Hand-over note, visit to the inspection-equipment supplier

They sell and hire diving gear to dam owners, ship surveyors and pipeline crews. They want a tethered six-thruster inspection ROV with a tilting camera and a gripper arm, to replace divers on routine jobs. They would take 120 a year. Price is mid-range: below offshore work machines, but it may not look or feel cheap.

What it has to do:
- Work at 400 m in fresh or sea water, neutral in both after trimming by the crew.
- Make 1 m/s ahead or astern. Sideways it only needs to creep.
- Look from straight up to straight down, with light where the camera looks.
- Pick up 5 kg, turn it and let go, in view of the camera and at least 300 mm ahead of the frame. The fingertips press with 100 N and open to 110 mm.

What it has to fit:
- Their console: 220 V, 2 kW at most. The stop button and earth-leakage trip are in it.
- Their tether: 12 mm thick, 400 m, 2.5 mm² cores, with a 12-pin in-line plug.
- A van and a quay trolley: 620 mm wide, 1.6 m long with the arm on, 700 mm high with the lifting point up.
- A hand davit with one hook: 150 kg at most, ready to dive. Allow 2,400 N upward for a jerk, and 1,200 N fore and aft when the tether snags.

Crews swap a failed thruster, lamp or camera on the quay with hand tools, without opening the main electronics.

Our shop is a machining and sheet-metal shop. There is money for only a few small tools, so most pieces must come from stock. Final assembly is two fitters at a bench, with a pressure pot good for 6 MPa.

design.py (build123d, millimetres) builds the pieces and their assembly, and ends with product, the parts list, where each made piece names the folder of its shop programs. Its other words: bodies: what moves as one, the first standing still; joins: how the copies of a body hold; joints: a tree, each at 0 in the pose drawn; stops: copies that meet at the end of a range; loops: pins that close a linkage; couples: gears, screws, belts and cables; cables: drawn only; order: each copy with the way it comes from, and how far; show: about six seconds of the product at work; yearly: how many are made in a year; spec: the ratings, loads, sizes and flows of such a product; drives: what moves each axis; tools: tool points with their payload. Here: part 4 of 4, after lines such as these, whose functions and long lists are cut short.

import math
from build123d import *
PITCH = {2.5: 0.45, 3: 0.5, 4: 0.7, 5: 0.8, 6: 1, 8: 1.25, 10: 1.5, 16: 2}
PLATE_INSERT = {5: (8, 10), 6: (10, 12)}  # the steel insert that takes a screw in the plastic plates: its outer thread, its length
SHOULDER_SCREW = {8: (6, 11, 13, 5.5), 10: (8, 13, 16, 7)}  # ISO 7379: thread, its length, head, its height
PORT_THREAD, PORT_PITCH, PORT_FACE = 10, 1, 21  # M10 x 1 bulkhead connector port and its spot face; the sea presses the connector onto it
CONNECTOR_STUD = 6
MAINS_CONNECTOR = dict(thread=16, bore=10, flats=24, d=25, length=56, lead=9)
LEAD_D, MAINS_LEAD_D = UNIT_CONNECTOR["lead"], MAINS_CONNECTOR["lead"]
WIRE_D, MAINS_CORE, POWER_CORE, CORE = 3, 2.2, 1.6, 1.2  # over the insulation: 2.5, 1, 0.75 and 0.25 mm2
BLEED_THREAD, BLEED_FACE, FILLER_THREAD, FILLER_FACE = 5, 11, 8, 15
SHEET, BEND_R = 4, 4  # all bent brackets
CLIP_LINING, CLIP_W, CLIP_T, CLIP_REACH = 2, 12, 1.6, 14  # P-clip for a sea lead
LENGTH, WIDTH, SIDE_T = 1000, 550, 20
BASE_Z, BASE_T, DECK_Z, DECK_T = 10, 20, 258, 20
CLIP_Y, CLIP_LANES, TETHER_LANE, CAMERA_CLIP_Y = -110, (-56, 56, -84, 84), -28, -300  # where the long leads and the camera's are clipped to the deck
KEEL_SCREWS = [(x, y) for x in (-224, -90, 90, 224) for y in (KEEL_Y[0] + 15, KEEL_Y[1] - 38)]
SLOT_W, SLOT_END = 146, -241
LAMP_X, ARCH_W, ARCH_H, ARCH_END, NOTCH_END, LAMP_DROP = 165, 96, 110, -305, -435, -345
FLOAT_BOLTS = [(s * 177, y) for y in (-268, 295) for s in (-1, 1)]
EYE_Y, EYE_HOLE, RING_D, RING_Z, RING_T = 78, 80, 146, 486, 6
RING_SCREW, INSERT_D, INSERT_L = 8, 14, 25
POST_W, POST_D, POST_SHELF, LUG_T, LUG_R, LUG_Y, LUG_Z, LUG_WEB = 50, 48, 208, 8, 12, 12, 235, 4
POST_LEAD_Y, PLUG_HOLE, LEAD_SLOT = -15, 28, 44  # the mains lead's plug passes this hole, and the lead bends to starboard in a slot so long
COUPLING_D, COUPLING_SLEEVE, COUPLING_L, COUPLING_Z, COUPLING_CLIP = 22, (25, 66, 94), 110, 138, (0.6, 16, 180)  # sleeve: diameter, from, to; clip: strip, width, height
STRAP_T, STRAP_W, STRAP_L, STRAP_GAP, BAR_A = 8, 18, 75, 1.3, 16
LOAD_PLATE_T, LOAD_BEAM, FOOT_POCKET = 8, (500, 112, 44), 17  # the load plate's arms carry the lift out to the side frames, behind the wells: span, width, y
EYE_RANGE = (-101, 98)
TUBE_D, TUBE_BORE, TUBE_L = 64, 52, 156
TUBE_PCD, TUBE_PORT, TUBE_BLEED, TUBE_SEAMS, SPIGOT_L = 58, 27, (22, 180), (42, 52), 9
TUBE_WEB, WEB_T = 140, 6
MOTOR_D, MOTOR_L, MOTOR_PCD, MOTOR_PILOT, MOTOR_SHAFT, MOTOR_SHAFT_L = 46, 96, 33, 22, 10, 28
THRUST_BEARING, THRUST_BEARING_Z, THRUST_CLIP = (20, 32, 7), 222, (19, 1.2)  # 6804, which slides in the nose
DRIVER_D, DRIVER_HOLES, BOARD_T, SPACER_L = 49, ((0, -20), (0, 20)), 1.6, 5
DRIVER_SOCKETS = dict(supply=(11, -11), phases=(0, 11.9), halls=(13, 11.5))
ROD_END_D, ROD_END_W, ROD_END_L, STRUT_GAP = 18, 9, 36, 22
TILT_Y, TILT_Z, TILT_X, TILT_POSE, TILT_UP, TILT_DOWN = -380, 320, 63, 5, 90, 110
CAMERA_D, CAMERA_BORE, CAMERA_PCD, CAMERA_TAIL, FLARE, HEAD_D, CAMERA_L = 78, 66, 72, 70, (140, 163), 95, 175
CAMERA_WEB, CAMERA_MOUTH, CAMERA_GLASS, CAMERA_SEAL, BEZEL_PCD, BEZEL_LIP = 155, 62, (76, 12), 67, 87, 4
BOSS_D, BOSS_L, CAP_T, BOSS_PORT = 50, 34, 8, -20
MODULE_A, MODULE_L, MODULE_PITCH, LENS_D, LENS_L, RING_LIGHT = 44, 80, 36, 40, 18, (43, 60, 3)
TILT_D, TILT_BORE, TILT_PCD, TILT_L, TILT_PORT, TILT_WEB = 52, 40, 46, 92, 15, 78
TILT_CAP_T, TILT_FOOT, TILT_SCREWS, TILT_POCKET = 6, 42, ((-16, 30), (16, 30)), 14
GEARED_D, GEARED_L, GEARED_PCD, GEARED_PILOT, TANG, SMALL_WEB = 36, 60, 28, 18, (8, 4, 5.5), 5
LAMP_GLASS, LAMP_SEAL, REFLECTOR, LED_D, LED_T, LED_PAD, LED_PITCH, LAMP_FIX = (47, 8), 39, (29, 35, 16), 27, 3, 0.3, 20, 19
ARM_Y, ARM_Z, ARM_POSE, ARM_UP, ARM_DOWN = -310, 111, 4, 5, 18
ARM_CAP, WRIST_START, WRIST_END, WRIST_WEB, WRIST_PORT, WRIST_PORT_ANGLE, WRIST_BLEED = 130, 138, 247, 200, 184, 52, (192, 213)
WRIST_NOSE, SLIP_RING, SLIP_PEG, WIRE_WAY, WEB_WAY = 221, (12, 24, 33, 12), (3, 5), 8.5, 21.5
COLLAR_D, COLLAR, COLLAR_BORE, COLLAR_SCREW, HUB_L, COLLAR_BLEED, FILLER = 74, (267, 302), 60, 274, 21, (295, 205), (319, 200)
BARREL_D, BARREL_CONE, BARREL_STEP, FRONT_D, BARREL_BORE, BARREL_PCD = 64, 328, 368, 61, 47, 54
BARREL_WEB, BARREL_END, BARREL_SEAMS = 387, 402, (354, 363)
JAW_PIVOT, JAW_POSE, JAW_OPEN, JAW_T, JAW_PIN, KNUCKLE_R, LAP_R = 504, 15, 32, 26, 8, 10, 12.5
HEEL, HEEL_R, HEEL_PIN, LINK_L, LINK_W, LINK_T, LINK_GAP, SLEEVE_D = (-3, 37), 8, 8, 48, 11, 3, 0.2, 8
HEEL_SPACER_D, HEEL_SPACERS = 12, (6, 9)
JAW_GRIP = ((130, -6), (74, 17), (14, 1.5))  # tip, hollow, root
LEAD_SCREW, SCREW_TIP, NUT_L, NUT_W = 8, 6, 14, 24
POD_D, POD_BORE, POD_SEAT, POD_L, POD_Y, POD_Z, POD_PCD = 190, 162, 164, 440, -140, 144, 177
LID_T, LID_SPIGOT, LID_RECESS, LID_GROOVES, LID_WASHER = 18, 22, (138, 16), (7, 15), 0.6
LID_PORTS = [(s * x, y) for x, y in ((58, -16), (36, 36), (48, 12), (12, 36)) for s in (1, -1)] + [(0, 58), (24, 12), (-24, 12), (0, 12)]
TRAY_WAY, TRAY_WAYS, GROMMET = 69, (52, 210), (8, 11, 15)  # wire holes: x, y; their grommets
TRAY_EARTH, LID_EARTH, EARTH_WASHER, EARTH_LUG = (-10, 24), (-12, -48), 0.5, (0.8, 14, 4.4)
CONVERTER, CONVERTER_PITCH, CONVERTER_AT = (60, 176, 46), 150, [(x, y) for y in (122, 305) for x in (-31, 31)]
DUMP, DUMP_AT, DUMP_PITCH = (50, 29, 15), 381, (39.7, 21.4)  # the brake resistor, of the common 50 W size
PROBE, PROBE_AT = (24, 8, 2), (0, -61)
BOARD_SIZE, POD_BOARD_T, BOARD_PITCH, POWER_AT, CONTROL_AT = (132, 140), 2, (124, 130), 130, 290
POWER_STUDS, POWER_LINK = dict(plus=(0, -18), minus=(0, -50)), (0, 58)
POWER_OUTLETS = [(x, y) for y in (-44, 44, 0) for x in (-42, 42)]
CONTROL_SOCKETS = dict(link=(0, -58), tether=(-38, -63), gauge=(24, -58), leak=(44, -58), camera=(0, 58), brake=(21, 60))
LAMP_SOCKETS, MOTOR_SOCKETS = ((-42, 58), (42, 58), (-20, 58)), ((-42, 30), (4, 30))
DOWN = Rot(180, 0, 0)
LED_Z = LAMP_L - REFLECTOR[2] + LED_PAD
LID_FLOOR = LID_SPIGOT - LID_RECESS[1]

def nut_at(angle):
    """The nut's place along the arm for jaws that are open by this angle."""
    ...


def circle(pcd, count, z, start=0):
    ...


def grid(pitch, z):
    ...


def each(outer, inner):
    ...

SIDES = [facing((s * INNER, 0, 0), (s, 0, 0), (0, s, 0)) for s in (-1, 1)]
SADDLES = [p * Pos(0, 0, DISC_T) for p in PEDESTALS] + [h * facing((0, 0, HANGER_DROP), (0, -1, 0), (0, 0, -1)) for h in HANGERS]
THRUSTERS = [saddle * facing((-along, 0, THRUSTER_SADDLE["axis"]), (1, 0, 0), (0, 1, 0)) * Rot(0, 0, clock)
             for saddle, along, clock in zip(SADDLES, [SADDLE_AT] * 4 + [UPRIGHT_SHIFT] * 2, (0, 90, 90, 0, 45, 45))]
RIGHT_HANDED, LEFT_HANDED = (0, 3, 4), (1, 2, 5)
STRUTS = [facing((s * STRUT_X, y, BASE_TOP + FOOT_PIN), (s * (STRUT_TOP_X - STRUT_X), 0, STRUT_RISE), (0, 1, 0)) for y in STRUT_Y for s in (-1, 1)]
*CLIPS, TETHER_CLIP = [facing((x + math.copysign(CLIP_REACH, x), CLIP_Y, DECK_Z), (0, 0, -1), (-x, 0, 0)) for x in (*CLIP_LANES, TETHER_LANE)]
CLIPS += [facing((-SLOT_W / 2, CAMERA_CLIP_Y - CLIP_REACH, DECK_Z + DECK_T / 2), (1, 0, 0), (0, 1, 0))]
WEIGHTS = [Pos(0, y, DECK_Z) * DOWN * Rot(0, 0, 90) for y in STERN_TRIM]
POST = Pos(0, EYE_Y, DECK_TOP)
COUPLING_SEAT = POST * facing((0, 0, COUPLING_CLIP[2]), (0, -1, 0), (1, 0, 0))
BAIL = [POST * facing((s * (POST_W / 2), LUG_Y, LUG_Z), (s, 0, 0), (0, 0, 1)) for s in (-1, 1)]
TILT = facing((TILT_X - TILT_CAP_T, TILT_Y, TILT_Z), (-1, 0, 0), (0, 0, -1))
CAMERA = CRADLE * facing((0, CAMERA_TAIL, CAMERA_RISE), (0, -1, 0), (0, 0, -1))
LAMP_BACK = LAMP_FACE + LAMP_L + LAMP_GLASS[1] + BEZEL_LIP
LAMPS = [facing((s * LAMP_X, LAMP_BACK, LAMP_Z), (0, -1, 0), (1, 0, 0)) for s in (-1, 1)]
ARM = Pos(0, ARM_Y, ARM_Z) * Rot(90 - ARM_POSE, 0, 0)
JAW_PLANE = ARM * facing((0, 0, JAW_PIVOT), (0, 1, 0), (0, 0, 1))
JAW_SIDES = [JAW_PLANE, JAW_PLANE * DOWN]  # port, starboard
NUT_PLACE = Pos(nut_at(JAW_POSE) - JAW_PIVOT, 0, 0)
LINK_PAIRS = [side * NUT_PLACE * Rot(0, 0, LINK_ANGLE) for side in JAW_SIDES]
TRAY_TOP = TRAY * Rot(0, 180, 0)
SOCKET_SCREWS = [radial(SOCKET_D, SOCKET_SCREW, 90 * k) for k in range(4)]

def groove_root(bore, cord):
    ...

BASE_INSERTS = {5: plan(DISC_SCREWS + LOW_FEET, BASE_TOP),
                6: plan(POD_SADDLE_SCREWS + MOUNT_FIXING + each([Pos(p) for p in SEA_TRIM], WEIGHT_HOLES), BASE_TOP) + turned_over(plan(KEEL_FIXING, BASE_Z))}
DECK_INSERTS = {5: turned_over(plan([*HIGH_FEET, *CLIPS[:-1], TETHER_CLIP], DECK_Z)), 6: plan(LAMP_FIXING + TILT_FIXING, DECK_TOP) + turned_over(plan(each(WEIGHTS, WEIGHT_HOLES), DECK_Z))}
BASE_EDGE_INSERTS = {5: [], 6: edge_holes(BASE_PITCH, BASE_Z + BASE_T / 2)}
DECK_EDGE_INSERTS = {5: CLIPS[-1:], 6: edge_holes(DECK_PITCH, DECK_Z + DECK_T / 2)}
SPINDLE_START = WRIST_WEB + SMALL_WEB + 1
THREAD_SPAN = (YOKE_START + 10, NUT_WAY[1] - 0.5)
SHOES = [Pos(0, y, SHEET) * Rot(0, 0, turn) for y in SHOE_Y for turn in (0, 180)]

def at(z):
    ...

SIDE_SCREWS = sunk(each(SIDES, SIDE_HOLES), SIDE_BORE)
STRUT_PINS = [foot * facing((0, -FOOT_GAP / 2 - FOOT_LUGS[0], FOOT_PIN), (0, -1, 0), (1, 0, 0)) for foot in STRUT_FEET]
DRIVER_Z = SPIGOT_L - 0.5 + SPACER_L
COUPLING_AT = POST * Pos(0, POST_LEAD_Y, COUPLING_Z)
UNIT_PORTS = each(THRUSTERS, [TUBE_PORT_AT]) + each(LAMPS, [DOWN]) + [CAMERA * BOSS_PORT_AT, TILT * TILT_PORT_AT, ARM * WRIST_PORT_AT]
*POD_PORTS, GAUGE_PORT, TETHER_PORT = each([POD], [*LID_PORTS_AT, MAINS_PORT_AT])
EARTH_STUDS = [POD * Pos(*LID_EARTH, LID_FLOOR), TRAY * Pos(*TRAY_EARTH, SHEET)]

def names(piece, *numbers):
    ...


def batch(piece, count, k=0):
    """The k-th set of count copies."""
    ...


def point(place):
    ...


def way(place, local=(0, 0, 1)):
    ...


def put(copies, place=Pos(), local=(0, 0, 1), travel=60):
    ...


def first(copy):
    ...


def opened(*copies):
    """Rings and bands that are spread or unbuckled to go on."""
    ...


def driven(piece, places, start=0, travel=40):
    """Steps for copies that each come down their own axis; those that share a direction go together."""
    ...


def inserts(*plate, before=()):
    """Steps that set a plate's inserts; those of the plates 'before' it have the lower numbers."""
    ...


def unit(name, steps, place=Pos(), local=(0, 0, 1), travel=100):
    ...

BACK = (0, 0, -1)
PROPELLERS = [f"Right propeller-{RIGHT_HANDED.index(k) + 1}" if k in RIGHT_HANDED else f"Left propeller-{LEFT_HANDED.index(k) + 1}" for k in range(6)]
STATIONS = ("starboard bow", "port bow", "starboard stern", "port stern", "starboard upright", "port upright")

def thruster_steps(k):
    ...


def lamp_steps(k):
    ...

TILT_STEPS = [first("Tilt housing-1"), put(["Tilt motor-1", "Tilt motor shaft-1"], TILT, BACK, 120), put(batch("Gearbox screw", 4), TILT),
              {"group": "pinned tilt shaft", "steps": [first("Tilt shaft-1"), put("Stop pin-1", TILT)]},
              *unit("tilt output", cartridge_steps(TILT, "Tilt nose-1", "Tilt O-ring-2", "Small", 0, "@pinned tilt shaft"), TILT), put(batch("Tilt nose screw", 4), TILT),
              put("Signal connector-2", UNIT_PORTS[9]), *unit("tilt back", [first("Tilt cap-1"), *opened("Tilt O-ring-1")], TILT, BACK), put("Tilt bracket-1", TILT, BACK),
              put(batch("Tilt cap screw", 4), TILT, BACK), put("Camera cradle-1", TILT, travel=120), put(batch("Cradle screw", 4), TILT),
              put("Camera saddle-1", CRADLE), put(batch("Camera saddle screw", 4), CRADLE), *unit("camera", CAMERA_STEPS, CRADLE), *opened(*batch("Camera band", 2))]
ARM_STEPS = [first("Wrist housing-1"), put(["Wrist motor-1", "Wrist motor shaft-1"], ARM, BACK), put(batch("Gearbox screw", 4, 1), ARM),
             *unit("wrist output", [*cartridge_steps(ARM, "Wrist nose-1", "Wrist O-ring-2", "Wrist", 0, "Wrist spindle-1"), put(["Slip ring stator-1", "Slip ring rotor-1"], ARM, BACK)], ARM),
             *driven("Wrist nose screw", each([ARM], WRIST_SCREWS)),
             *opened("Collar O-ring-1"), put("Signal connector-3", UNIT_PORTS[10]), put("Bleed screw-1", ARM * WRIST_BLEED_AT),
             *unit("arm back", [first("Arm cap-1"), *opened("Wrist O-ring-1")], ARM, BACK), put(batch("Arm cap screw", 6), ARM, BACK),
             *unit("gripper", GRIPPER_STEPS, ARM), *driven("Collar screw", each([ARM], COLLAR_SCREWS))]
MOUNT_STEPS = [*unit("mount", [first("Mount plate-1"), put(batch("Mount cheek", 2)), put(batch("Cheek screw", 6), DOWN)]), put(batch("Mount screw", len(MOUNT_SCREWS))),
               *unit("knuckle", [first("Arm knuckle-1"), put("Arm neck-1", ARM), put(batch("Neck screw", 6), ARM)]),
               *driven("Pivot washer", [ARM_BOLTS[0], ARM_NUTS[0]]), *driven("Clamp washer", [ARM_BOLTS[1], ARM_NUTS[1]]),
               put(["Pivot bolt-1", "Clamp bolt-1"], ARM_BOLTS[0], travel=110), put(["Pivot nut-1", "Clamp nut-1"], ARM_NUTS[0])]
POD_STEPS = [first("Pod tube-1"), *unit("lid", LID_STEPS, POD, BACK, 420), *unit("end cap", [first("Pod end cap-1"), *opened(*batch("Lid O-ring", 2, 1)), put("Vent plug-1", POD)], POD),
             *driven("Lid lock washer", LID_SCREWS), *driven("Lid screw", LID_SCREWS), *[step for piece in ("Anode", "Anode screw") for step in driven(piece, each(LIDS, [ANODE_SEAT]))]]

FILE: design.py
DECK_STEPS = [first("Deck-1"), *inserts(DECK_INSERTS, DECK_EDGE_INSERTS, before=(BASE_INSERTS, BASE_EDGE_INSERTS)),
              put(names("Strut foot", 2, 4, 6, 8), DOWN), put(names("Foot screw", 3, 4, 7, 8, 11, 12, 15, 16), DOWN),
              *unit("post", [first("Post foot-1"), put("Lifting post-1"), put("Coupling clip-1", COUPLING_SEAT), put("Coupling clip screw-1", COUPLING_SEAT)]),
              put("Load plate-1", DOWN), put(batch("Post bolt", 4)), put(batch("Post washer", 4), DOWN), put(batch("Post nut", 4), DOWN), put("Tether coupling-1", COUPLING_SEAT),
              *driven("Lead clip", CLIPS), put("Tether clip-1", DOWN), *driven("Clip screw", [*CLIPS, TETHER_CLIP]),
              put(batch("Thruster hanger", 2), DOWN), put(batch("Hanger washer", 8)), put(batch("Hanger screw", 8)), put(names("Thruster saddle", 5, 6), SADDLES[4]), put(batch("Saddle bolt", 8), SADDLES[4]),
              *[step for k in (4, 5) for step in ({"group": f"thruster {k + 1}", "steps": thruster_steps(k)}, {"put": [f"@thruster {k + 1}"], "path": [[0, 2.5, 0], [0, 0, 200]]})],
              *opened(*names("Thruster band", 9, 10, 11, 12)),
              *[step for k in (0, 1) for step in unit(f"lamp {k + 1}", lamp_steps(k))], put(batch("Lamp bracket screw", 4)),
              *unit("camera on its drive", TILT_STEPS, travel=120), put(batch("Tilt bracket screw", 2))]
ORDER = [first("Base plate-1"), *inserts(BASE_INSERTS, BASE_EDGE_INSERTS), put("Keel plate-1", DOWN), put(batch("Keel screw", len(KEEL_SCREWS)), DOWN),
         put(batch("Pod saddle", 2)), put(batch("Pod saddle screw", 8)),
         *MOUNT_STEPS,
         put(names("Strut foot", 1, 3, 5, 7)), put(names("Foot screw", 1, 2, 5, 6, 9, 10, 13, 14)),
         put(batch("Pedestal disc", 4)), put(batch("Disc screw", 32)), put(batch("Thruster saddle", 4)), put(batch("Saddle screw", 16)),
         *[step for k in range(4) for step in unit(f"thruster {k + 1}", thruster_steps(k), travel=200)], *opened(*batch("Thruster band", 8)),
         *unit("pod", POD_STEPS, travel=220), *opened(*batch("Pod band", 2)),
         *[step for k in range(4) for step in unit(f"strut {k + 1}", [first(f"Rod end-{2 * k + 1}"), put(f"Strut nut-{2 * k + 1}", STRUTS[k]), put(f"Strut-{k + 1}", STRUTS[k]),
                                                                       *unit(f"strut top {k + 1}", [first(f"Rod end-{2 * k + 2}"), put(f"Strut nut-{2 * k + 2}", STRUTS[k], BACK)], STRUTS[k])],
                                                     local=(2 * (k % 2) - 1, 0, 0), travel=130)],
         put(names("Strut pin", 1, 3, 5, 7), STRUT_PINS[0], travel=22), *unit("deck", DECK_STEPS, travel=260),
         *[{"put": names("Strut pin", n, n + 4), "path": [[0, -22, 0], [s * 130, 0, 0]]} for n, s in ((2, -1), (4, 1))],
         *driven("Side frame", SIDES), *driven("Side screw", SIDE_SCREWS),
         *unit("float", [first("Float-1"), put(batch("Float insert", 6)), put("Eye ring-1"), put(batch("Ring screw", 6))], travel=280),
         put(batch("Float washer", 4)), put(batch("Float bolt", 4), travel=260),
         *[{"put": [f"{piece}-{n}"], "path": [[0, 0, -24], [math.copysign(130, x), 0, 0]]} for piece in ("Deck washer", "Float nut") for n, (x, _) in enumerate(FLOAT_BOLTS, 1)],
         *unit("bail", [first("Eye bar-1"), *driven("Eye strap", BAIL), *driven("Bar screw", BAIL)]), *driven("Wave washer", BAIL), *driven("Eye pivot", BAIL),
         *[{"put": [f"Eye pivot nut-{n}"], "path": [way(place, (0, 0, -7)), [0, 0, 30]]} for n, place in enumerate(BAIL, 1)],
         *unit("arm", ARM_STEPS, ARM), *[{"put": [f"Socket screw-{n}"], "path": [way(place, (0, 0, 34)), way(ARM, (0, 0, 130))]} for n, place in enumerate(each([ARM], SOCKET_SCREWS), 1)],
         {"put": batch("Trim weight", len(WEIGHTS)), "path": [[0, 0, -5], [0, 150, 0]]}, put(batch("Weight screw", 2 * len(WEIGHTS)), DOWN)]


def made(material, finish, **more):
    return {"material": material, "finish": finish, **more}


def stainless(standard):
    return {"bought": standard, "finish": "stainless steel"}


def bought(name, material, finish, grams, **more):
    return {"bought": name, "material": material, "finish": finish, "grams": grams, **more}


def o_ring(bore, cord):
    return {"bought": f"ORING {bore:g}x{cord:g}", "material": "rubber NBR"}


def thread(male, d, start, end, pitch=None):
    return {"male": male, "d": d, "pitch": pitch or PITCH[d], "from": list(start), "to": list(end)}


def tapped(d, places, depth):
    return [thread(False, d, point(p), point(p * at(-depth))) for p in places]


def stud(d, length, pitch=None):
    return [thread(True, d, (0, 0, 0), (0, 0, -length), pitch)]


def geared(name, grams, shaft_grams=8, d=3, pcd=GEARED_PCD):
    return bought(name, "steel", "#2a2a2e paint", grams, threads=tapped(d, circle(pcd, 4, 0, 45), 8)), bought(name, "steel", "steel", shaft_grams)


ALUMINIUM, STAINLESS = "aluminium 6061-T6", "stainless steel 316"
GREY, BLACK, YELLOW, WHITE, BRIGHT = "#5c5a62 anodised aluminium", "#1c1c22 anodised aluminium", "#f9a800 paint", "#f2f2ee plastic", "stainless steel"
MADE = {
    **dict.fromkeys(("Base plate", "Deck", "Side frame"), made("HDPE", WHITE)),
    "Float": made("foam", YELLOW),
    **dict.fromkeys(("Lifting post", "Post foot", "Eye ring", "Eye strap", "Eye bar"), made(STAINLESS, YELLOW)),
    **dict.fromkeys(("Trim weight", "Strut", "Strut foot", "Drive shaft", "Tilt shaft", "Wrist spindle", "Jaw link", "Heel pin"), made(STAINLESS, BRIGHT)),
    **dict.fromkeys(("Pedestal disc", "Lamp bracket", "Tilt bracket", "Camera cradle"), made(STAINLESS, "#3c3c40 paint")),
    **dict.fromkeys(("Thruster saddle", "Thruster tube", "Thruster nose", "Tail cap", "Lamp bezel", "Tilt housing", "Tilt cap", "Tilt nose", "Camera saddle", "Camera tube", "Camera bezel", "Camera cap",
                     "Arm cap", "Wrist housing", "Wrist nose", "Jaw barrel", "Barrel nose", "Lamp body"), made(ALUMINIUM, GREY)),
    **dict.fromkeys(("Duct spider", "Arm neck", "Jaw yoke", "Pod saddle", "Pod tube", "Pod lid", "Pod end cap"), made(ALUMINIUM, BLACK)),
    **dict.fromkeys(("Forked jaw", "Finger jaw"), made(ALUMINIUM, "#30363c anodised aluminium")),
    **dict.fromkeys(("Right propeller", "Left propeller"), made("PA6-GF30", "black plastic")),
    **dict.fromkeys(("Thruster driver", "Power board", "Control board"), made("FR4", "green plastic")),
    **dict.fromkeys(("Mount plate", "Mount cheek", "Arm knuckle", "Thruster hanger"), made(ALUMINIUM, BLACK)),
    "Barrier cup": made("titanium grade 2", "titanium"),
    **dict.fromkeys(("Duct", "Well duct", "Hub ring"), made("PA6", "black plastic")),
    "Pod tray": made("aluminium 5052-H32", "aluminium"),
    "Lead screw": made(STAINLESS, BRIGHT, threads=[thread(True, LEAD_SCREW, (0, 0, THREAD_SPAN[0]), (0, 0, THREAD_SPAN[1]))]),
    "Nut sleeve": made("phosphor bronze", "phosphor bronze"),
    "Heat shoe": made(ALUMINIUM, "aluminium"),
    "Keel plate": made(STAINLESS, BRIGHT),
    "Load plate": made("stainless steel 1.4462", BRIGHT),  # duplex, because the lift would bring 316 close to its yield
    "Jaw nut": made("phosphor bronze", "phosphor bronze", threads=[thread(False, LEAD_SCREW, (-NUT_L / 2, 0, 0), (NUT_L / 2, 0, 0))]),
}
# Screws without a lock nut are set with medium threadlocker, but for those of the pod, which carry the earth; it is not listed as a join
STANDARD = {
    "ISO4762 M2.5x8": ("LED screw",), "ISO4762 M2.5x16": ("Lamp bezel screw",), "ISO4762 M3x5": ("Resistor screw",), "ISO4762 M3x10": ("Board screw",), "ISO4762 M3x12": ("Nose screw", "Driver screw"),
    "ISO4762 M3x14": ("Module screw", "Camera cap screw"), "ISO4762 M3x16": ("Spider screw", "Tail screw", "Arm cap screw", "Tilt cap screw"),
    "ISO4762 M3x20": ("Camera bezel screw",), "ISO4762 M3x25": ("Tilt nose screw",), "ISO4762 M3x35": ("Yoke screw",),
    "ISO4762 M4x10": ("Camera saddle screw",), "ISO4762 M4x12": ("Motor screw",), "ISO4762 M4x16": ("Neck screw",), "ISO4762 M5x10": ("Propeller screw",), "ISO4762 M5x12": ("Lamp screw",),
    "ISO4762 M5x14": ("Collar screw",), "ISO4762 M5x16": ("Foot screw", "Saddle screw"), "ISO4762 M5x20": ("Disc screw", "Saddle bolt"), "ISO4762 M5x35": ("Lid screw",), "ISO4762 M6x14": ("Tray screw",),
    "ISO4762 M6x20": ("Strut pin", "Lamp bracket screw", "Tilt bracket screw", "Mount screw", "Pod saddle screw"),
    "ISO4762 M6x25": ("Side screw", "Hanger screw", "Anode screw"), "ISO4762 M6x45": ("Weight screw",), "ISO4762 M8x200": ("Float bolt",),
    "ISO4017 M8x50": ("Post bolt",), "ISO4017 M8x85": ("Clamp bolt",), "ISO4017 M10x85": ("Pivot bolt",), "ISO2338 4x10": ("Stop pin",),
    "ISO10642 M3x10": ("Gearbox screw", "Well duct screw"), "ISO10642 M3x14": ("Duct screw",), "ISO10642 M4x12": ("Wrist nose screw", "Converter screw", "Shoe screw"),
    "ISO10642 M5x20": ("Cheek screw",), "ISO10642 M6x20": ("Keel screw",),
    "ISO7380 M4x6": ("Earth screw",), "ISO7380 M4x8": ("Coupling clip screw",), "ISO7380 M4x10": ("Cradle screw", "Link screw"), "ISO7380 M5x12": ("Socket screw", "Clip screw"),
    "ISO7380 M5x20": ("Sleeve screw",), "ISO4026 M5x6": ("Set screw",),
    "ISO4035 M6": ("Strut nut",), "ISO4035 M8": ("Eye pivot nut",), "ISO7040 M6": ("Jaw pin nut",), "ISO7040 M8": ("Float nut", "Clamp nut", "Post nut"), "ISO7040 M10": ("Pivot nut",),
    "ISO7089 M6": ("Jaw nut washer", "Hanger washer"), "ISO7089 M8": ("Deck washer", "Post washer", "Clamp washer", "Jaw pin washer"), "ISO7089 M10": ("Pivot washer",), "DIN137 M10": ("Wave washer",),
}
POWER_CONNECTOR, SIGNAL_CONNECTOR = (bought(f"underwater bulkhead connector M10x1 with face seal and moulded plug, {pins}, screen to shell, 600 m", STAINLESS, "#48484c paint", 55,
                                            threads=stud(PORT_THREAD, CONNECTOR_STUD, PORT_PITCH)) for pins in ("4 pins, 10 A", "8 pins, 3 A"))
# The coupling slips at 5 N m, about twice the motor's peak
COUPLING = "magnetic coupling for sea water, 8-pole NdFeB rotors on back iron in welded 316 cans, 14 x 26 and 31 x 44 with drive slots, 32 long, 5 N m"
SLIP_RING_NAME = "through-bore slip ring 12 x 33, 6 ways, 2 A"
BOUGHT = {
    **{piece: {**stainless(standard), "material": STAINLESS} for standard, pieces in STANDARD.items() for piece in pieces},
    "Ring screw": {"bought": f"ISO4762 M{RING_SCREW}x20", "material": STAINLESS, "finish": YELLOW}, "Bar screw": {"bought": "ISO4762 M6x20", "material": STAINLESS, "finish": YELLOW},
    **{f"M{screw} insert": bought(f"threaded insert M{screw}, M{outer} x {length}", STAINLESS, BRIGHT, grams, threads=stud(outer, length) + tapped(screw, [Pos()], length))
       for (screw, (outer, length)), grams in zip(PLATE_INSERT.items(), (2.2, 4.3))},
    **dict(zip(("Thruster motor", "Thruster motor shaft"), geared("brushless gear motor 48 V 290 W with Hall sensors, thermal protector and 6.75:1 gearhead, 1500 rpm 1.6 N m", 950, 23, 4, MOTOR_PCD))),
    **dict(zip(("Tilt motor", "Tilt motor shaft"), geared("DC gear motor 24 V 6 W, 1370:1, 3.3 rpm 4 N m, with encoder", 300))),
    **dict(zip(("Wrist motor", "Wrist motor shaft"), geared("DC gear motor 24 V 10 W, 516:1, 10 rpm 4 N m, with encoder", 300))),
    **dict(zip(("Jaw motor", "Jaw motor shaft"), geared("DC gear motor 24 V 30 W, 27:1, 225 rpm 0.85 N m, with encoder", 270))),
    **dict.fromkeys(("Shaft bearing inner", "Shaft bearing outer"), {"bought": "BEARING 6804"}),
    **dict.fromkeys(("Small bearing inner", "Small bearing outer"), bought("angular-contact ball bearing 71801 AC, 12 x 21 x 5", "bearing steel 100Cr6", "steel", 3)),
    **dict.fromkeys(("Wrist bearing inner", "Wrist bearing outer"), bought("angular-contact ball bearing 71805 AC, 25 x 37 x 7", "bearing steel 100Cr6", "steel", 10.5)),
    "Small backing ring": bought("shim ring DIN 988 17 x 24 x 1.5", "spring steel", "steel", 2.7), "Wrist backing ring": bought("shim ring DIN 988 30 x 42 x 1.5", "spring steel", "steel", 8),
    **dict.fromkeys(("Nose O-ring", "Tail O-ring", "Wrist O-ring"), o_ring(groove_root(TUBE_BORE, 2), 2)),
    "Cup O-ring": o_ring(groove_root(THRUST_BEARING[1], 1.5), 1.5), "Tilt O-ring": o_ring(groove_root(TILT_BORE, 2), 2), "Camera O-ring": o_ring(groove_root(CAMERA_BORE, 2), 2),
    "Collar O-ring": o_ring(groove_root(COLLAR_BORE, 2), 2), "Barrel O-ring": o_ring(groove_root(BARREL_BORE, 2), 2), "Lid O-ring": o_ring(groove_root(POD_SEAT, 3), 3),
    "Lamp O-ring": o_ring(LAMP_SEAL, 2), "Window O-ring": o_ring(CAMERA_SEAL, 2),
    "Small shaft seal": bought("high-pressure rotary shaft seal 14 x 24 x 5, 60 bar", "rubber NBR", "black rubber", 3),
    "Wrist shaft seal": bought("high-pressure rotary shaft seal 28 x 42 x 7, 60 bar", "rubber NBR", "black rubber", 9),
    "Small retaining ring": bought("retaining ring DIN 471 12 x 1", "spring steel", "blackened steel", 0.5, flexible=True),
    "Shaft retaining ring": bought("retaining ring DIN 471 20 x 1.2", "spring steel", "blackened steel", 1, flexible=True),
    "Wrist retaining ring": bought("retaining ring DIN 471 25 x 1.2", "spring steel", "blackened steel", 1.2, flexible=True),
    "Inner magnet ring": bought(COUPLING, STAINLESS, BRIGHT, 92),
    "Outer magnet ring": bought(COUPLING, STAINLESS, BRIGHT, 188),
    "Hub bush": bought("flanged polymer plain bearing 10 x 12 x 8, for sea water", "acetal (POM)", "grey plastic", 1),
    "Propeller washer": bought("washer DIN 9021 M5", STAINLESS, BRIGHT, 1.5), "Float washer": bought("fender washer 8.4 x 30 x 2", STAINLESS, BRIGHT, 10),
    **dict.fromkeys(("Driver spacer", "Board spacer"), bought("spacer 3.2 x 6 x 5", "PA6", "white plastic", 0.1)),
    "Thruster band": bought("worm-drive band clamp 9 mm, 60-80", STAINLESS, BRIGHT, 14, flexible=True),
    "Camera band": bought("worm-drive band clamp 9 mm, 70-90", STAINLESS, BRIGHT, 16, flexible=True),
    "Pod band": bought("worm-drive band clamp 9 mm, 180-210", STAINLESS, BRIGHT, 30, flexible=True),
    "Rod end": bought("male rod end POS 6, M6", STAINLESS, BRIGHT, 16, threads=[thread(True, 6, (0, 0, ROD_END_L - 22), (0, 0, ROD_END_L))]),
    "Float insert": bought("bonded threaded insert M8, 14 x 25", STAINLESS, BRIGHT, 23, threads=tapped(RING_SCREW, [Pos()], 18)),
    "Eye pivot": bought("shoulder screw ISO 7379 10 x 10, M8", STAINLESS, YELLOW, 21, threads=stud(*SHOULDER_SCREW[10][:2])),
    "Jaw pin": bought("shoulder screw ISO 7379 8 x 40, M6", STAINLESS, BRIGHT, 23, threads=stud(*SHOULDER_SCREW[8][:2])),
    "Unit connector": POWER_CONNECTOR, "Pod connector": POWER_CONNECTOR, "Signal connector": SIGNAL_CONNECTOR,
    "Tether connector": bought("wet-mate bulkhead connector M16x1 with face seal and moulded plug, 12 pins, 300 V 5 A, 600 m", STAINLESS, "#48484c paint", 120,
                               threads=stud(MAINS_CONNECTOR["thread"], CONNECTOR_STUD, PORT_PITCH)),
    "Tether coupling": bought("wet-mate in-line connector pair, rubber-moulded onto both cables, with locking sleeve, 12 pins, 300 V 5 A, 600 m", "rubber NBR", "#48484c rubber", 70),
    "Coupling clip": bought("spring tool clip for 22 mm, 16 wide", STAINLESS, BRIGHT, 5, flexible=True),
    "Filler plug": bought("hexagon plug M8 with bonded seal", "brass", "brass", 7, threads=stud(FILLER_THREAD, CONNECTOR_STUD)),
    "Bleed screw": bought("bleed screw M5 with bonded seal", "brass", "brass", 5, threads=stud(BLEED_THREAD, CONNECTOR_STUD)),
    "Vent plug": bought("vacuum vent plug M10x1 with face seal", STAINLESS, BRIGHT, 22, threads=stud(PORT_THREAD, CONNECTOR_STUD, PORT_PITCH)),
    "Depth gauge": bought("pressure sensor 60 bar, I2C, 3.3 V, M10x1 with face seal", STAINLESS, BRIGHT, 55, threads=stud(PORT_THREAD, CONNECTOR_STUD, PORT_PITCH)),
    "Anode": bought("zinc disc anode 50 x 14", "zinc", "zinc", 190),
    "Lamp window": bought("toughened glass disc 47 x 8", "glass", "clear", 35), "Camera window": bought("toughened glass disc 76 x 12", "glass", "clear", 136),
    "LED module": bought("COB LED on a copper disc, 48 V 50 W with current regulator and thermal fold-back", "copper", "#e8d83c plastic", 16),
    "Thermal pad": bought("thermal pad 27 x 0.3, 6 W/m K", "silicone", "grey plastic", 0.4),
    "Leak probe": bought("self-adhesive leak probe 24 x 8, 3.3 V", "FR4", "green plastic", 1),
    "Lead clip": bought("rubber-lined cable clamp DIN 3016, 7 x 12", STAINLESS, "black rubber", 4),
    "Tether clip": bought("rubber-lined cable clamp DIN 3016, 9 x 12", STAINLESS, "black rubber", 5),
    **{f"{size} heel spacer": bought(f"spacer 8.2 x 12 x {length}", "acetal (POM)", "white plastic", 0.085 * length) for size, length in zip(("Short", "Long"), HEEL_SPACERS)},
    "Gap pad": bought("soft thermal gap pad 116 x 24 x 1, 3 W/m K, adhesive on one side and slip-coated on the other", "silicone", "grey plastic", 7),
    "Brake resistor": bought("aluminium-housed resistor 15 ohm, 50 W", ALUMINIUM, "#c8a040 anodised aluminium", 35),
    "Lid lock washer": bought("serrated lock washer DIN 6798 A5.3", STAINLESS, BRIGHT, 0.3),
    "Grommet": bought("cable grommet 8 x 11 x 4", "rubber NBR", "black rubber", 0.5),
    "Earth lock washer": bought("serrated lock washer DIN 6798 A4.3", STAINLESS, BRIGHT, 0.2), "Earth lug": bought("ring terminal lug DIN 46234 4-2.5, tinned", "copper", "tin", 1),
    "Ring light": bought("LED ring light 48 V 50 W with current regulator and thermal fold-back", ALUMINIUM, "#aab4ac paint", 14),
    "Camera module": bought("colour block camera 700 TV lines, 0.01 lux, 24 V 4 W", ALUMINIUM, "#101614 paint", 260, threads=tapped(3, grid((MODULE_PITCH, MODULE_PITCH), 0), 8)),
    "Slip ring stator": bought(SLIP_RING_NAME, "PA6", "black plastic", 14), "Slip ring rotor": bought(SLIP_RING_NAME, "PA6", "brass", 10),
    "Converter": bought("potted AC/DC converter 220 V to 48 V, 500 W, with input fuse, overload and thermal protection and current sharing", ALUMINIUM, "aluminium", 1250,
                        threads=tapped(4, [Pos(0, s * CONVERTER_PITCH / 2, 0) * DOWN for s in (-1, 1)], 10)),
}
BODIES = {
    "frame": [],
    **{f"{station} propeller": [PROPELLERS[k], *batch("Hub bush", 2, k), *[f"{piece}-{k + 1}" for piece in
       ("Thruster motor shaft", "Drive shaft", "Set screw", "Shaft bearing inner", "Shaft retaining ring", "Inner magnet ring", "Outer magnet ring", "Hub ring")]] for k, station in enumerate(STATIONS)},
    "camera": [*[f"{piece}-1" for piece in ("Tilt motor shaft", "Tilt shaft", "Stop pin", "Small retaining ring", "Camera cradle", "Camera saddle", "Camera tube", "Camera module", "Ring light", "Window O-ring",
                                            "Camera window", "Camera bezel", "Camera cap", "Camera O-ring")], "Signal connector-1", *batch("Small bearing inner", 2), *batch("Cradle screw", 4),
               *batch("Camera saddle screw", 4), *batch("Camera band", 2), *batch("Module screw", 4), *batch("Camera bezel screw", 8), *batch("Camera cap screw", 6)],
    "bail": [*batch("Eye strap", 2), "Eye bar-1", *batch("Bar screw", 2)],
    "arm": [*[f"{piece}-1" for piece in ("Arm knuckle", "Clamp bolt", "Clamp nut", "Arm neck", "Arm cap", "Wrist housing", "Bleed screw", "Wrist motor", "Slip ring stator", "Wrist nose",
                                         "Wrist backing ring", "Wrist shaft seal")],
            "Signal connector-3", *batch("Clamp washer", 2), *batch("Neck screw", 6), *batch("Socket screw", 4), *batch("Arm cap screw", 6), *batch("Wrist O-ring", 2), *batch("Gearbox screw", 4, 1),
            *batch("Wrist nose screw", 6), *batch("Wrist bearing outer", 2)],
    "wrist": [*[f"{piece}-1" for piece in ("Wrist spindle", "Wrist motor shaft", "Slip ring rotor", "Wrist retaining ring", "Collar O-ring", "Jaw barrel", "Jaw motor", "Barrel nose", "Barrel O-ring",
                                           "Jaw yoke", "Jaw pin", "Jaw pin washer", "Jaw nut washer", "Jaw pin nut")],
              "Bleed screw-2", "Filler plug-1", "Small backing ring-2", "Small shaft seal-2", *batch("Wrist bearing inner", 2), *batch("Collar screw", 3),
              *batch("Gearbox screw", 4, 2), *batch("Small bearing outer", 2, 1), *batch("Yoke screw", 6)],
    "lead screw": ["Lead screw-1", "Jaw motor shaft-1", "Small retaining ring-2", *batch("Small bearing inner", 2, 1)],
    "nut": ["Jaw nut-1", *batch("Nut sleeve", 2), *batch("Sleeve screw", 2)],
    "port jaw": ["Forked jaw-1"], "starboard jaw": ["Finger jaw-1"],
    **{f"{side} links": [*[f"{piece}-{k + 1}" for piece in ("Heel pin", "Short heel spacer", "Long heel spacer")], *batch("Jaw link", 2, k), *batch("Link screw", 2, k)] for k, side in enumerate(("port", "starboard"))},
}
# The magnet rings are glued on a centring mandrel; the outer one drives its propeller by the hub's dogs. The outer ring of each shaft bearing slides in its nose, because the gearhead places the rotor.
JOINS = [
    *[join for k in range(6) for n in [k + 1] for join in (
        [f"Shaft bearing inner-{n}", f"Drive shaft-{n}", "press"], [f"Inner magnet ring-{n}", f"Drive shaft-{n}", "glue"],
        [f"Outer magnet ring-{n}", PROPELLERS[k], "glue"], [f"Hub ring-{n}", PROPELLERS[k], "glue"],
        *[[b, PROPELLERS[k], "press"] for b in batch("Hub bush", 2, k)],
        *[[b, held, "clamp"] for b in batch("Thruster band", 2, k) for held in (f"Thruster tube-{n}", f"Thruster saddle-{n}")])],
    *[[b, held, "clamp"] for b in batch("Camera band", 2) for held in ("Camera tube-1", "Camera saddle-1")],
    *[[f"Pod band-{n}", held, "clamp"] for n in (1, 2) for held in ("Pod tube-1", f"Pod saddle-{n}")],
    *[[insert, "Float-1", "glue"] for insert in batch("Float insert", 6)],
    *[join for size, k, shaft, nose in (("Small", 0, "Tilt shaft-1", "Tilt nose-1"), ("Small", 1, "Lead screw-1", "Barrel nose-1"), ("Wrist", 0, "Wrist spindle-1", "Wrist nose-1"))
      for join in (*[[b, shaft, "press"] for b in batch(f"{size} bearing inner", 2, k)], *[[b, nose, "press"] for b in batch(f"{size} bearing outer", 2, k)], [f"{size} shaft seal-{k + 1}", nose, "press"])],
    ["Slip ring rotor-1", "Wrist spindle-1", "glue"], ["Leak probe-1", "Pod lid-1", "glue"], ["Stop pin-1", "Tilt shaft-1", "press"],
    *[[f"Gap pad-{n}", f"Heat shoe-{n}", "glue"] for n in range(1, len(SHOES) + 1)],
    ["Lifting post-1", "Post foot-1", "weld"], ["Coupling clip-1", "Tether coupling-1", "clamp"],
]
NUT_RANGE = (nut_at(JAW_OPEN) - nut_at(JAW_POSE), nut_at(0) - nut_at(JAW_POSE))
NUT_PER_DEGREE = -PITCH[LEAD_SCREW] / 360
SCREW_RANGE = sorted(round(v / NUT_PER_DEGREE) for v in NUT_RANGE)

HEELS = [pair * Pos(LINK_L, 0, 0) for pair in LINK_PAIRS]


def hinge(name, on, moves, place, **more):
    return {"name": name, "type": "hinge", "on": on, "moves": moves, "at": point(place), "axis": way(place), **more}


JOINTS = [
    *[hinge(f"{station} thruster", "frame", f"{station} propeller", THRUSTERS[k] * at(THRUST_BEARING_Z)) for k, station in enumerate(STATIONS)],
    hinge("camera tilt", "frame", "camera", TILT * at(TILT_X - TILT_CAP_T), range=[-TILT_DOWN - TILT_POSE, TILT_UP - TILT_POSE]),
    hinge("eye", "frame", "bail", BAIL[1], range=list(EYE_RANGE), holds_by=["Wave washer-1", "Eye strap-1"]),
    hinge("arm angle", "frame", "arm", ARM * Rot(0, -90, 0), range=[-ARM_DOWN - ARM_POSE, ARM_UP - ARM_POSE], holds_by=["Mount cheek-1", "Arm knuckle-1"]),
    hinge("wrist roll", "arm", "wrist", ARM * at(WRIST_END)),
    hinge("grip", "wrist", "lead screw", ARM * at(BARREL_END), range=SCREW_RANGE),
    {"name": "nut travel", "type": "slide", "on": "wrist", "moves": "nut", "at": point(JAW_PLANE * NUT_PLACE), "axis": way(ARM), "range": [round(v, 2) for v in NUT_RANGE]},
    *[joint for k, side in enumerate(("port", "starboard")) for joint in (
        hinge(f"{side} jaw", "wrist", f"{side} jaw", JAW_SIDES[k], range=[-JAW_POSE, JAW_OPEN - JAW_POSE]), hinge(f"{side} links", "nut", f"{side} links", LINK_PAIRS[k]))],
]


def cable(d, finish, corners, bodies=("frame", "frame"), radius=None):
    """A cable along straight runs between corners, which it rounds; its first two points belong to the first body and the rest to the second."""
    corners, radius = [Vector(c) for c in corners], radius or 3.6 * d
    runs = [(b - a).normalized() for a, b in zip(corners, corners[1:])]
    through = [(corners[0], runs[0])]
    for corner, before, after in zip(corners[1:], runs, runs[1:]):
        back = radius * math.tan(math.radians(before.get_angle(after)) / 2)
        through += [(corner - before * back, before), (corner + after * back, after)]
    through.append((corners[-1], runs[-1]))
    return {"d": d, "finish": finish, "through": [[bodies[k > 1], [round(v, 2) for v in p], [round(v, 4) for v in run]] for k, (p, run) in enumerate(through)]}


def lead(k, via, body="frame", out=(68, 68)):
    """The yellow lead from unit k's plug to its plug on the pod."""
    unit_end, pod_end = ([(port * at(z)).position for z in (13, length)] for port, length in zip((UNIT_PORTS[k], POD_PORTS[k]), out))
    return cable(LEAD_D, "#f5b400 rubber", [*unit_end, *via, *pod_end[::-1]], (body, "frame"))


def wire(place, corners, body="frame", d=WIRE_D, colour="red"):
    return cable(d, f"{colour} plastic", [(place * Pos(c)).position for c in corners], (body, body), 3.1 * d)


def cores(place, corners, apart, colours, body="frame", d=CORE):
    """The cores of one circuit, side by side in the direction 'apart'."""
    step = Vector(apart).normalized() * (d + 0.05)
    return [wire(place, [Vector(c) + step * (k - (len(colours) - 1) / 2) for c in corners], body, d, colour) for k, colour in enumerate(colours)]


def polar(radius, angle, z):
    return Vector(radius, 0, z).rotate(Axis.Z, angle)


def pod_port(port, shift=(0, 0, 0), clear=8):
    """The inner end of a connector's stud, and a point so far inside the lid, in the tray's frame."""
    return [(TRAY_TOP.inverse() * port * at(-depth)).position + shift for depth in (CONNECTOR_STUD, LID_T + LID_FLOOR + clear)]


def socket(board_y, xy, height):
    """Above a socket on one of the pod's boards, and on it."""
    return [Vector(0, board_y, z) + xy for z in (height, SPACER_L + POD_BOARD_T)]


def pod_cores(port, board_y, xy, height, colours, rise=0, d=CORE):
    """From a connector in the lid to a socket; from a port below the tray they first rise beside its neck."""
    start, clear = pod_port(port, (0, 0, rise))
    return cores(TRAY_TOP, [start, clear, (clear.X, clear.Y + 26 * (clear.Z > 0), height), *socket(board_y, xy, height)], (1, 0, 0), colours, d=d)


BOW_TURN = POD_Y - LID_T - 68
UNDER_DECK, TETHER_UNDER_DECK = (DECK_Z - CLIP_LINING - d / 2 for d in (LEAD_D, MAINS_LEAD_D))
CAMERA_LANE, POST_LEAD, UNDER_PLATE = CLIP_LINING + (LEAD_D - SLOT_W) / 2, EYE_Y + POST_LEAD_Y, DECK_Z - LOAD_PLATE_T - 6
LEADS = [
    *[lead(k, [(s * 110, BOW_TURN, 186)], out=(66, 68)) for k, s in ((0, -1), (1, 1))],
    *[lead(k, [(math.copysign(76, x), 120, 228), (math.copysign(76, x), 0, 232), (x, -70, UNDER_DECK), (x, BOW_TURN, UNDER_DECK)]) for k, x in zip((2, 3), CLIP_LANES)],
    *[lead(k, [(math.copysign(92, x), 84, 208), (x, -70, UNDER_DECK), (x, BOW_TURN, UNDER_DECK)]) for k, x in zip((4, 5), CLIP_LANES[2:])],
    *[lead(k, [(s * LAMP_X, LAMP_BACK + 68, 228), (s * 100, -300, 226)], out=(68, 84)) for k, s in ((6, -1), (7, 1))],
    # The camera's lead stands in a loop beside it, which pays out as it tilts
    lead(8, [(0, -293, 268), (-52, -250, 268), (-52, -250, 372), (CAMERA_LANE, CAMERA_CLIP_Y, 372), (CAMERA_LANE, CAMERA_CLIP_Y, POD_Z + LID_PORTS[8][1])], "camera", (66, 66)),
    lead(9, [(20, -320, 200)], out=(66, 110)),
    lead(10, [(58, -468, 256), (60, -427, 262), (62, -383, 234), (62, -320, 200)], "arm", (62, 80)),
    # The mains lead is one moulded length from the coupling to its plug, which passes the post's foot, deck and load plate
    cable(MAINS_LEAD_D, "#f5b400 rubber", [point(COUPLING_AT * at(9)), (0, POST_LEAD, UNDER_PLATE), (-66, POST_LEAD, UNDER_PLATE), (-66, -10, UNDER_PLATE), (TETHER_LANE, -66, TETHER_UNDER_DECK),
                                           (TETHER_LANE, -200, TETHER_UNDER_DECK), (-42, -252, 200), point(TETHER_PORT * at(92)), point(TETHER_PORT * at(13))], radius=3.2 * MAINS_LEAD_D),
    # The 12 mm tether pulls on the eye's bar by its grip; only its slack tail to the coupling is drawn
    cable(MAINS_LEAD_D, "#f5c400 rubber", [point(COUPLING_AT * at(COUPLING_L + z)) for z in (-9, 10)] + [point(POST * Pos(0, LUG_Y - 6, LUG_Z + STRAP_L - BAR_A / 2 - 2))]),
]
DRIVER_TOP, MOTOR_BACK = DRIVER_Z + BOARD_T, TUBE_WEB - MOTOR_L
MAINS, SUPPLY, PHASES = ("brown", "blue"), ("red", "black"), ("orange", "yellow", "white")
WITH_SIGNAL = (*SUPPLY, "grey")
ROW, ROUND_ARM = 0.7, polar(1, WRIST_PORT_ANGLE + 90, 0)  # two circuits in one connector lie in two rows
UNIT_WIRES = [
    *[w for t in THRUSTERS for w in (
        *cores(t, [polar(29, 45, TUBE_PORT), polar(21, 45, TUBE_PORT), (*DRIVER_SOCKETS["supply"], TUBE_PORT + 4), (*DRIVER_SOCKETS["supply"], DRIVER_TOP)], (1, -1, 0), WITH_SIGNAL, d=POWER_CORE),
        *cores(t, [(*DRIVER_SOCKETS["phases"], z) for z in (DRIVER_TOP, MOTOR_BACK)], (1, 0, 0), PHASES, d=POWER_CORE),
        wire(t, [(*DRIVER_SOCKETS["halls"], DRIVER_TOP), (6, 6, MOTOR_BACK)], d=2, colour="grey"))],
    *[w for lamp in LAMPS for w in cores(lamp, [(0, 0, 0), (0, 0, LED_Z)], (1, 0, 0), SUPPLY)],
    *cores(CAMERA, [(20, 0, BOSS_PORT - ROW), (0, 0, BOSS_PORT - ROW), (0, 0, CAMERA_WEB - MODULE_L)], (0, 1, 0), WITH_SIGNAL, "camera"),
    *cores(CAMERA, [(20, 0, BOSS_PORT + ROW), (6, 0, BOSS_PORT + ROW), (6, 0, 20), (MODULE_A / 2 + 4, 0, 60), (MODULE_A / 2 + 4, 0, CAMERA_WEB + SMALL_WEB)], (0, 1, 0), SUPPLY, "camera"),
    *cores(TILT, [(22, 0, TILT_PORT), (11, 0, TILT_PORT), (0, 0, TILT_WEB - GEARED_L - 0.5)], (0, 1, 0), WITH_SIGNAL),
    *cores(ARM, [polar(r, WRIST_PORT_ANGLE, z) for r, z in ((30, WRIST_PORT - ROW), (19.3, WRIST_PORT - ROW), (19.3, WRIST_START + 11), (14.5, WRIST_START + 3))], ROUND_ARM, WITH_SIGNAL, "arm"),
    *cores(ARM, [*[polar(r, WRIST_PORT_ANGLE, WRIST_PORT + ROW) for r in (30, 20.5)], (0, WEB_WAY, WRIST_WEB - 6), (0, WEB_WAY, WRIST_WEB + 7),
                 (0, SLIP_RING[2] / 2 + 0.6, WRIST_WEB + 16)], ROUND_ARM, WITH_SIGNAL, "arm"),
    *cores(ARM, [(0, WIRE_WAY, SPINDLE_START + SLIP_RING[3]), (0, WIRE_WAY, BARREL_WEB - GEARED_L)], (1, 0, 0), WITH_SIGNAL, "wrist"),
]
CONVERTER_BACK, CONVERTER_MIDDLE = CONVERTER_AT[0][1] - CONVERTER[1] / 2, -SHEET - CONVERTER[2] / 2
EARTH_Z = EARTH_WASHER + EARTH_LUG[2] / 2 + 0.3
LID_LUG, TRAY_LUG = ((TRAY_TOP.inverse() * stud_place * Pos(EARTH_LUG[1], 0, EARTH_Z)).position for stud_place in EARTH_STUDS)
PAIR = MAINS_CORE + 0.05  # in the tether's connector the earth cores lie under the mains, and the signal pairs over them
POD_WIRES = [
    *[w for k in range(6) for w in pod_cores(POD_PORTS[k], POWER_AT, POWER_OUTLETS[k], (24, 46, 38)[k // 2], WITH_SIGNAL, d=POWER_CORE)],
    *[w for k in range(2) for w in pod_cores(POD_PORTS[6 + k], CONTROL_AT, LAMP_SOCKETS[k], 52, SUPPLY)],
    *pod_cores(POD_PORTS[8], CONTROL_AT, CONTROL_SOCKETS["camera"], 60, WITH_SIGNAL, ROW), *pod_cores(POD_PORTS[8], CONTROL_AT, LAMP_SOCKETS[2], 57, SUPPLY, -ROW),
    *pod_cores(POD_PORTS[9], CONTROL_AT, MOTOR_SOCKETS[0], 41, WITH_SIGNAL),
    *[w for s in (-1, 1) for w in pod_cores(POD_PORTS[10], CONTROL_AT, Vector(MOTOR_SOCKETS[1]) + (5 * s, 0), 41 + s * ROW, WITH_SIGNAL, s * ROW)],
    *pod_cores(GAUGE_PORT, CONTROL_AT, CONTROL_SOCKETS["gauge"], 48, WITH_SIGNAL),
    *cores(TRAY_TOP, [(0, PROBE[2], PROBE_AT[1] - SHEET / 2), (0, 12, PROBE_AT[1] - SHEET / 2), (66, 24, -32), (66, 24, 16), (62, 44, 42),
                      *socket(CONTROL_AT, CONTROL_SOCKETS["leak"], 42)], (1, 0, 0), ("white", "black")),
    *cores(TRAY_TOP, [*pod_port(TETHER_PORT, (0, 0, 2), 7), (-40, 14, -38), (-66, 24, -26), (-66, 24, 16), (-62, 44, 42), *socket(CONTROL_AT, CONTROL_SOCKETS["tether"], 42)], (1, 0, 0), ("grey", "white")),
    *cores(TRAY_TOP, [*socket(POWER_AT, POWER_LINK, 34)[::-1], *socket(CONTROL_AT, CONTROL_SOCKETS["link"], 34)], (1, 0, 0), WITH_SIGNAL, d=POWER_CORE),
    *[wire(TRAY_TOP, [*socket(CONTROL_AT, Vector(CONTROL_SOCKETS["brake"]) + (2 * s, 0), 28)[::-1], *[(s * (DUMP[0] / 2 + 8), DUMP_AT, z) for z in (28, DUMP[2] / 2 + 1.5)]], d=POWER_CORE, colour="orange")
      for s in (-1, 1)],
    wire(TRAY_TOP, [*pod_port(TETHER_PORT, (PAIR / 2, 0, -PAIR), 18), LID_LUG + (-9, 15, 0), LID_LUG + (-9, 0, 0), LID_LUG], d=MAINS_CORE, colour="green"),
    wire(TRAY_TOP, [*pod_port(TETHER_PORT, (-PAIR / 2, 0, -PAIR), TRAY_LUG.Y), TRAY_LUG + (-16, 0, 0), TRAY_LUG], d=MAINS_CORE, colour="green"),
    *[w for s in (-1, 1) for start, clear in [pod_port(TETHER_PORT, (s * PAIR, 0, 0), 16)] for w in (
        *cores(TRAY_TOP, [start, clear, (s * 45, clear.Y, CONVERTER_MIDDLE), (s * 45, CONVERTER_BACK, CONVERTER_MIDDLE)], (1, 0, 0), MAINS, d=MAINS_CORE),
        *cores(TRAY_TOP, [(s * 40, y, CONVERTER_MIDDLE) for y in (CONVERTER_BACK + CONVERTER[1], CONVERTER_AT[2][1] - CONVERTER[1] / 2)], (1, 0, 0), MAINS, d=MAINS_CORE))],
    *[wire(TRAY_TOP, [(s * (CONVERTER_AT[1][0] + CONVERTER[0] / 2), y + 14 + 2 * lane, CONVERTER_MIDDLE), (s * (TRAY_WAY + 1), y + lane, CONVERTER_MIDDLE + 8), (s * (TRAY_WAY + 1), y + lane, 32 + lane),
                      *socket(POWER_AT, (s * 3, POWER_STUDS[pole][1] + math.copysign(3, y - POWER_AT)), 32 + lane)], colour=colour)
      for s in (-1, 1) for y in TRAY_WAYS for pole, lane, colour in (("plus", 2, "red"), ("minus", -2, "black"))],
]
# Rails: the tether brings 220 V, at most 9 A, from the console, whose stop button opens the contactor behind a 10 A breaker and an earth-leakage trip.
#   Live, neutral and earth each take two 5 A pins, in plugs that fit no other socket. The coupling at the eye is rubber all round, so no mains comes near the post.
#   One earth core ends on a stud in the lid and one on the tray. Lid, tube, end cap and anodes meet on faces that are masked from the anodising,
#   under serrated washers. Each lead's screen joins its unit's housing to the pod and its anodes; the jaw barrel's bond takes one way of the slip ring.
#   Four isolating converters for 90 to 264 V, each with its own fuse, feed the 48 V bus. At 9 A in and 92 % that is 38 A (1,820 W) on a short tether,
#   and 29 A (1,400 W) through 400 m of 2.5 mm2. Lamps and controls take 4.4 A of it, and the four level thrusters 24 A at rated thrust; six at once, or peaks,
#   ask more, so the controller reads the bus and each driver's current, and scales all thrust down together to stay within the tether's figure.
#   Braking lifts the bus to 52 V, where the control board's chopper (J12) switches the brake resistor in. All that leaves the pod is at the bus's voltage or less.
#   The control board makes 24 V, 3 A and 3.3 V, 0.5 A, and each thruster driver its own 12 V and 3.3 V.
# Thrusters: 48 V, 6 A rated (10 A fuse) and the RS-485 pair from power board J1 to J6, by the yellow lead to the driver in the tail, which takes phases and Hall sensors.
#   Its shunt and comparator cut each pulse at 10 A, which sets the peak torque, and it turns down when it runs hot.
# Tilt, wrist and jaw motor, each with its encoder: 24 V bridges at control board J6 and J7, limited to 0.4, 0.64 and 1.6 A, which sets their peak torque;
#   the jaw motor's five wires cross the slip ring. At power-up tilt and jaws run gently onto their stops, which the controller sees in the bridges' current, and count from there.
#   There are no brakes: the gearheads and the lead screw hold.
# Lamps and ring light: 48 V, 1 A each behind its own 2 A fuse, switched at J9 to J11; the water cools them, and they dim themselves on deck.
# Camera: 24 V behind a 0.5 A fuse, and video, at J5. Depth gauge: J3. Leak probe: J4. Compass, with the accelerometer that corrects it for tilt: on the board.
# Tether signals, at J2: an isolated RS-485 pair, and the video on a balanced pair behind a driver and a transformer.
# The controller's watchdog stops every drive when the link falls silent.
CABLES = LEADS + UNIT_WIRES + POD_WIRES
SPIN = {f"{station} thruster": 1 if k in RIGHT_HANDED else -1 for k, station in enumerate(STATIONS)}

product = {
    "name": "Inspection ROV with gripper arm",
    "yearly": 120,
    "pieces": {**{piece: {"folder": piece.lower().replace(" ", "_"), **record} for piece, record in MADE.items()}, **BOUGHT},
    "bodies": BODIES,
    "joins": JOINS,
    "joints": JOINTS,
    "stops": [{"joint": "arm angle", "at": end - ARM_POSE, "between": ["Clamp bolt-1", "Mount cheek-1"]} for end in (-ARM_DOWN, ARM_UP)]
             + [{"joint": "camera tilt", "at": end - TILT_POSE, "between": ["Stop pin-1", "Tilt nose-1"]} for end in (-TILT_DOWN, TILT_UP)]
             + [{"joint": "nut travel", "at": round(end, 2), "between": ["Jaw nut-1", "Jaw yoke-1"]} for end in NUT_RANGE],
    "loops": [{"between": [f"{side} links", f"{side} jaw"], "at": point(HEELS[k]), "axis": way(HEELS[k])} for k, side in enumerate(("port", "starboard"))],
    "couples": [{"follows": "nut travel", "drive": "grip", "ratio": NUT_PER_DEGREE, "between": ["Jaw nut-1", "Lead screw-1"]}],
    "drives": [*[{"joint": f"{station} thruster", "by": [f"Thruster motor-{k + 1}", f"Thruster motor shaft-{k + 1}"], "rated": 1.6, "peak": 2.6, "speed": 9000} for k, station in enumerate(STATIONS)],
               {"joint": "camera tilt", "by": ["Tilt motor-1", "Tilt motor shaft-1"], "rated": 4, "peak": 5, "speed": 20},
               {"joint": "wrist roll", "by": ["Wrist motor-1", "Wrist motor shaft-1"], "rated": 4, "peak": 5, "speed": 60},
               {"joint": "grip", "by": ["Jaw motor-1", "Jaw motor shaft-1"], "rated": 0.85, "peak": 1.05, "speed": 1350}],
    "tools": [{"on": "Jaw yoke-1", "at": point(JAW_PLANE * Pos(JAW_GRIP[1][0], 0, 0)), "payload_kg": 5}],
    "cables": CABLES,
    "order": ORDER,
    "show": [{"move": {"camera tilt": 70, "grip": SCREW_RANGE[1], **{j: 360 * s for j, s in SPIN.items()}}, "seconds": 1.5},
             {"move": {"camera tilt": -45, "wrist roll": 90, **{j: 900 * s for j, s in SPIN.items()}}, "seconds": 2},
             {"light": True, "move": {"grip": SCREW_RANGE[0], **{j: 1260 * s for j, s in SPIN.items()}}, "seconds": 1.5},
             {"move": {"camera tilt": 0, "wrist roll": 180, **{j: 720 * s for j, s in SPIN.items()}}, "seconds": 1.5}],
    "spec": {"grams": 120000, "size": [WIDTH, None, None], "volts": 220, "watts": 2000, "ip": 68,
             "work": [{"drive": "grip", "by": "motor", "out": "port jaw", "travel": JAW_OPEN, "newtons": 16000, "rated": 850}],
             "loads": [{"on": "Eye bar-1", "newtons": 2400, "way": [0, 0, 1]}, {"on": "Lifting post-1", "newtons": 1200, "way": [0, 1, 0], "at": point(POST * Pos(0, LUG_Y, LUG_Z))},
                       {"on": "Jaw yoke-1", "newtons": 50, "way": [0, 0, -1]}]},
}
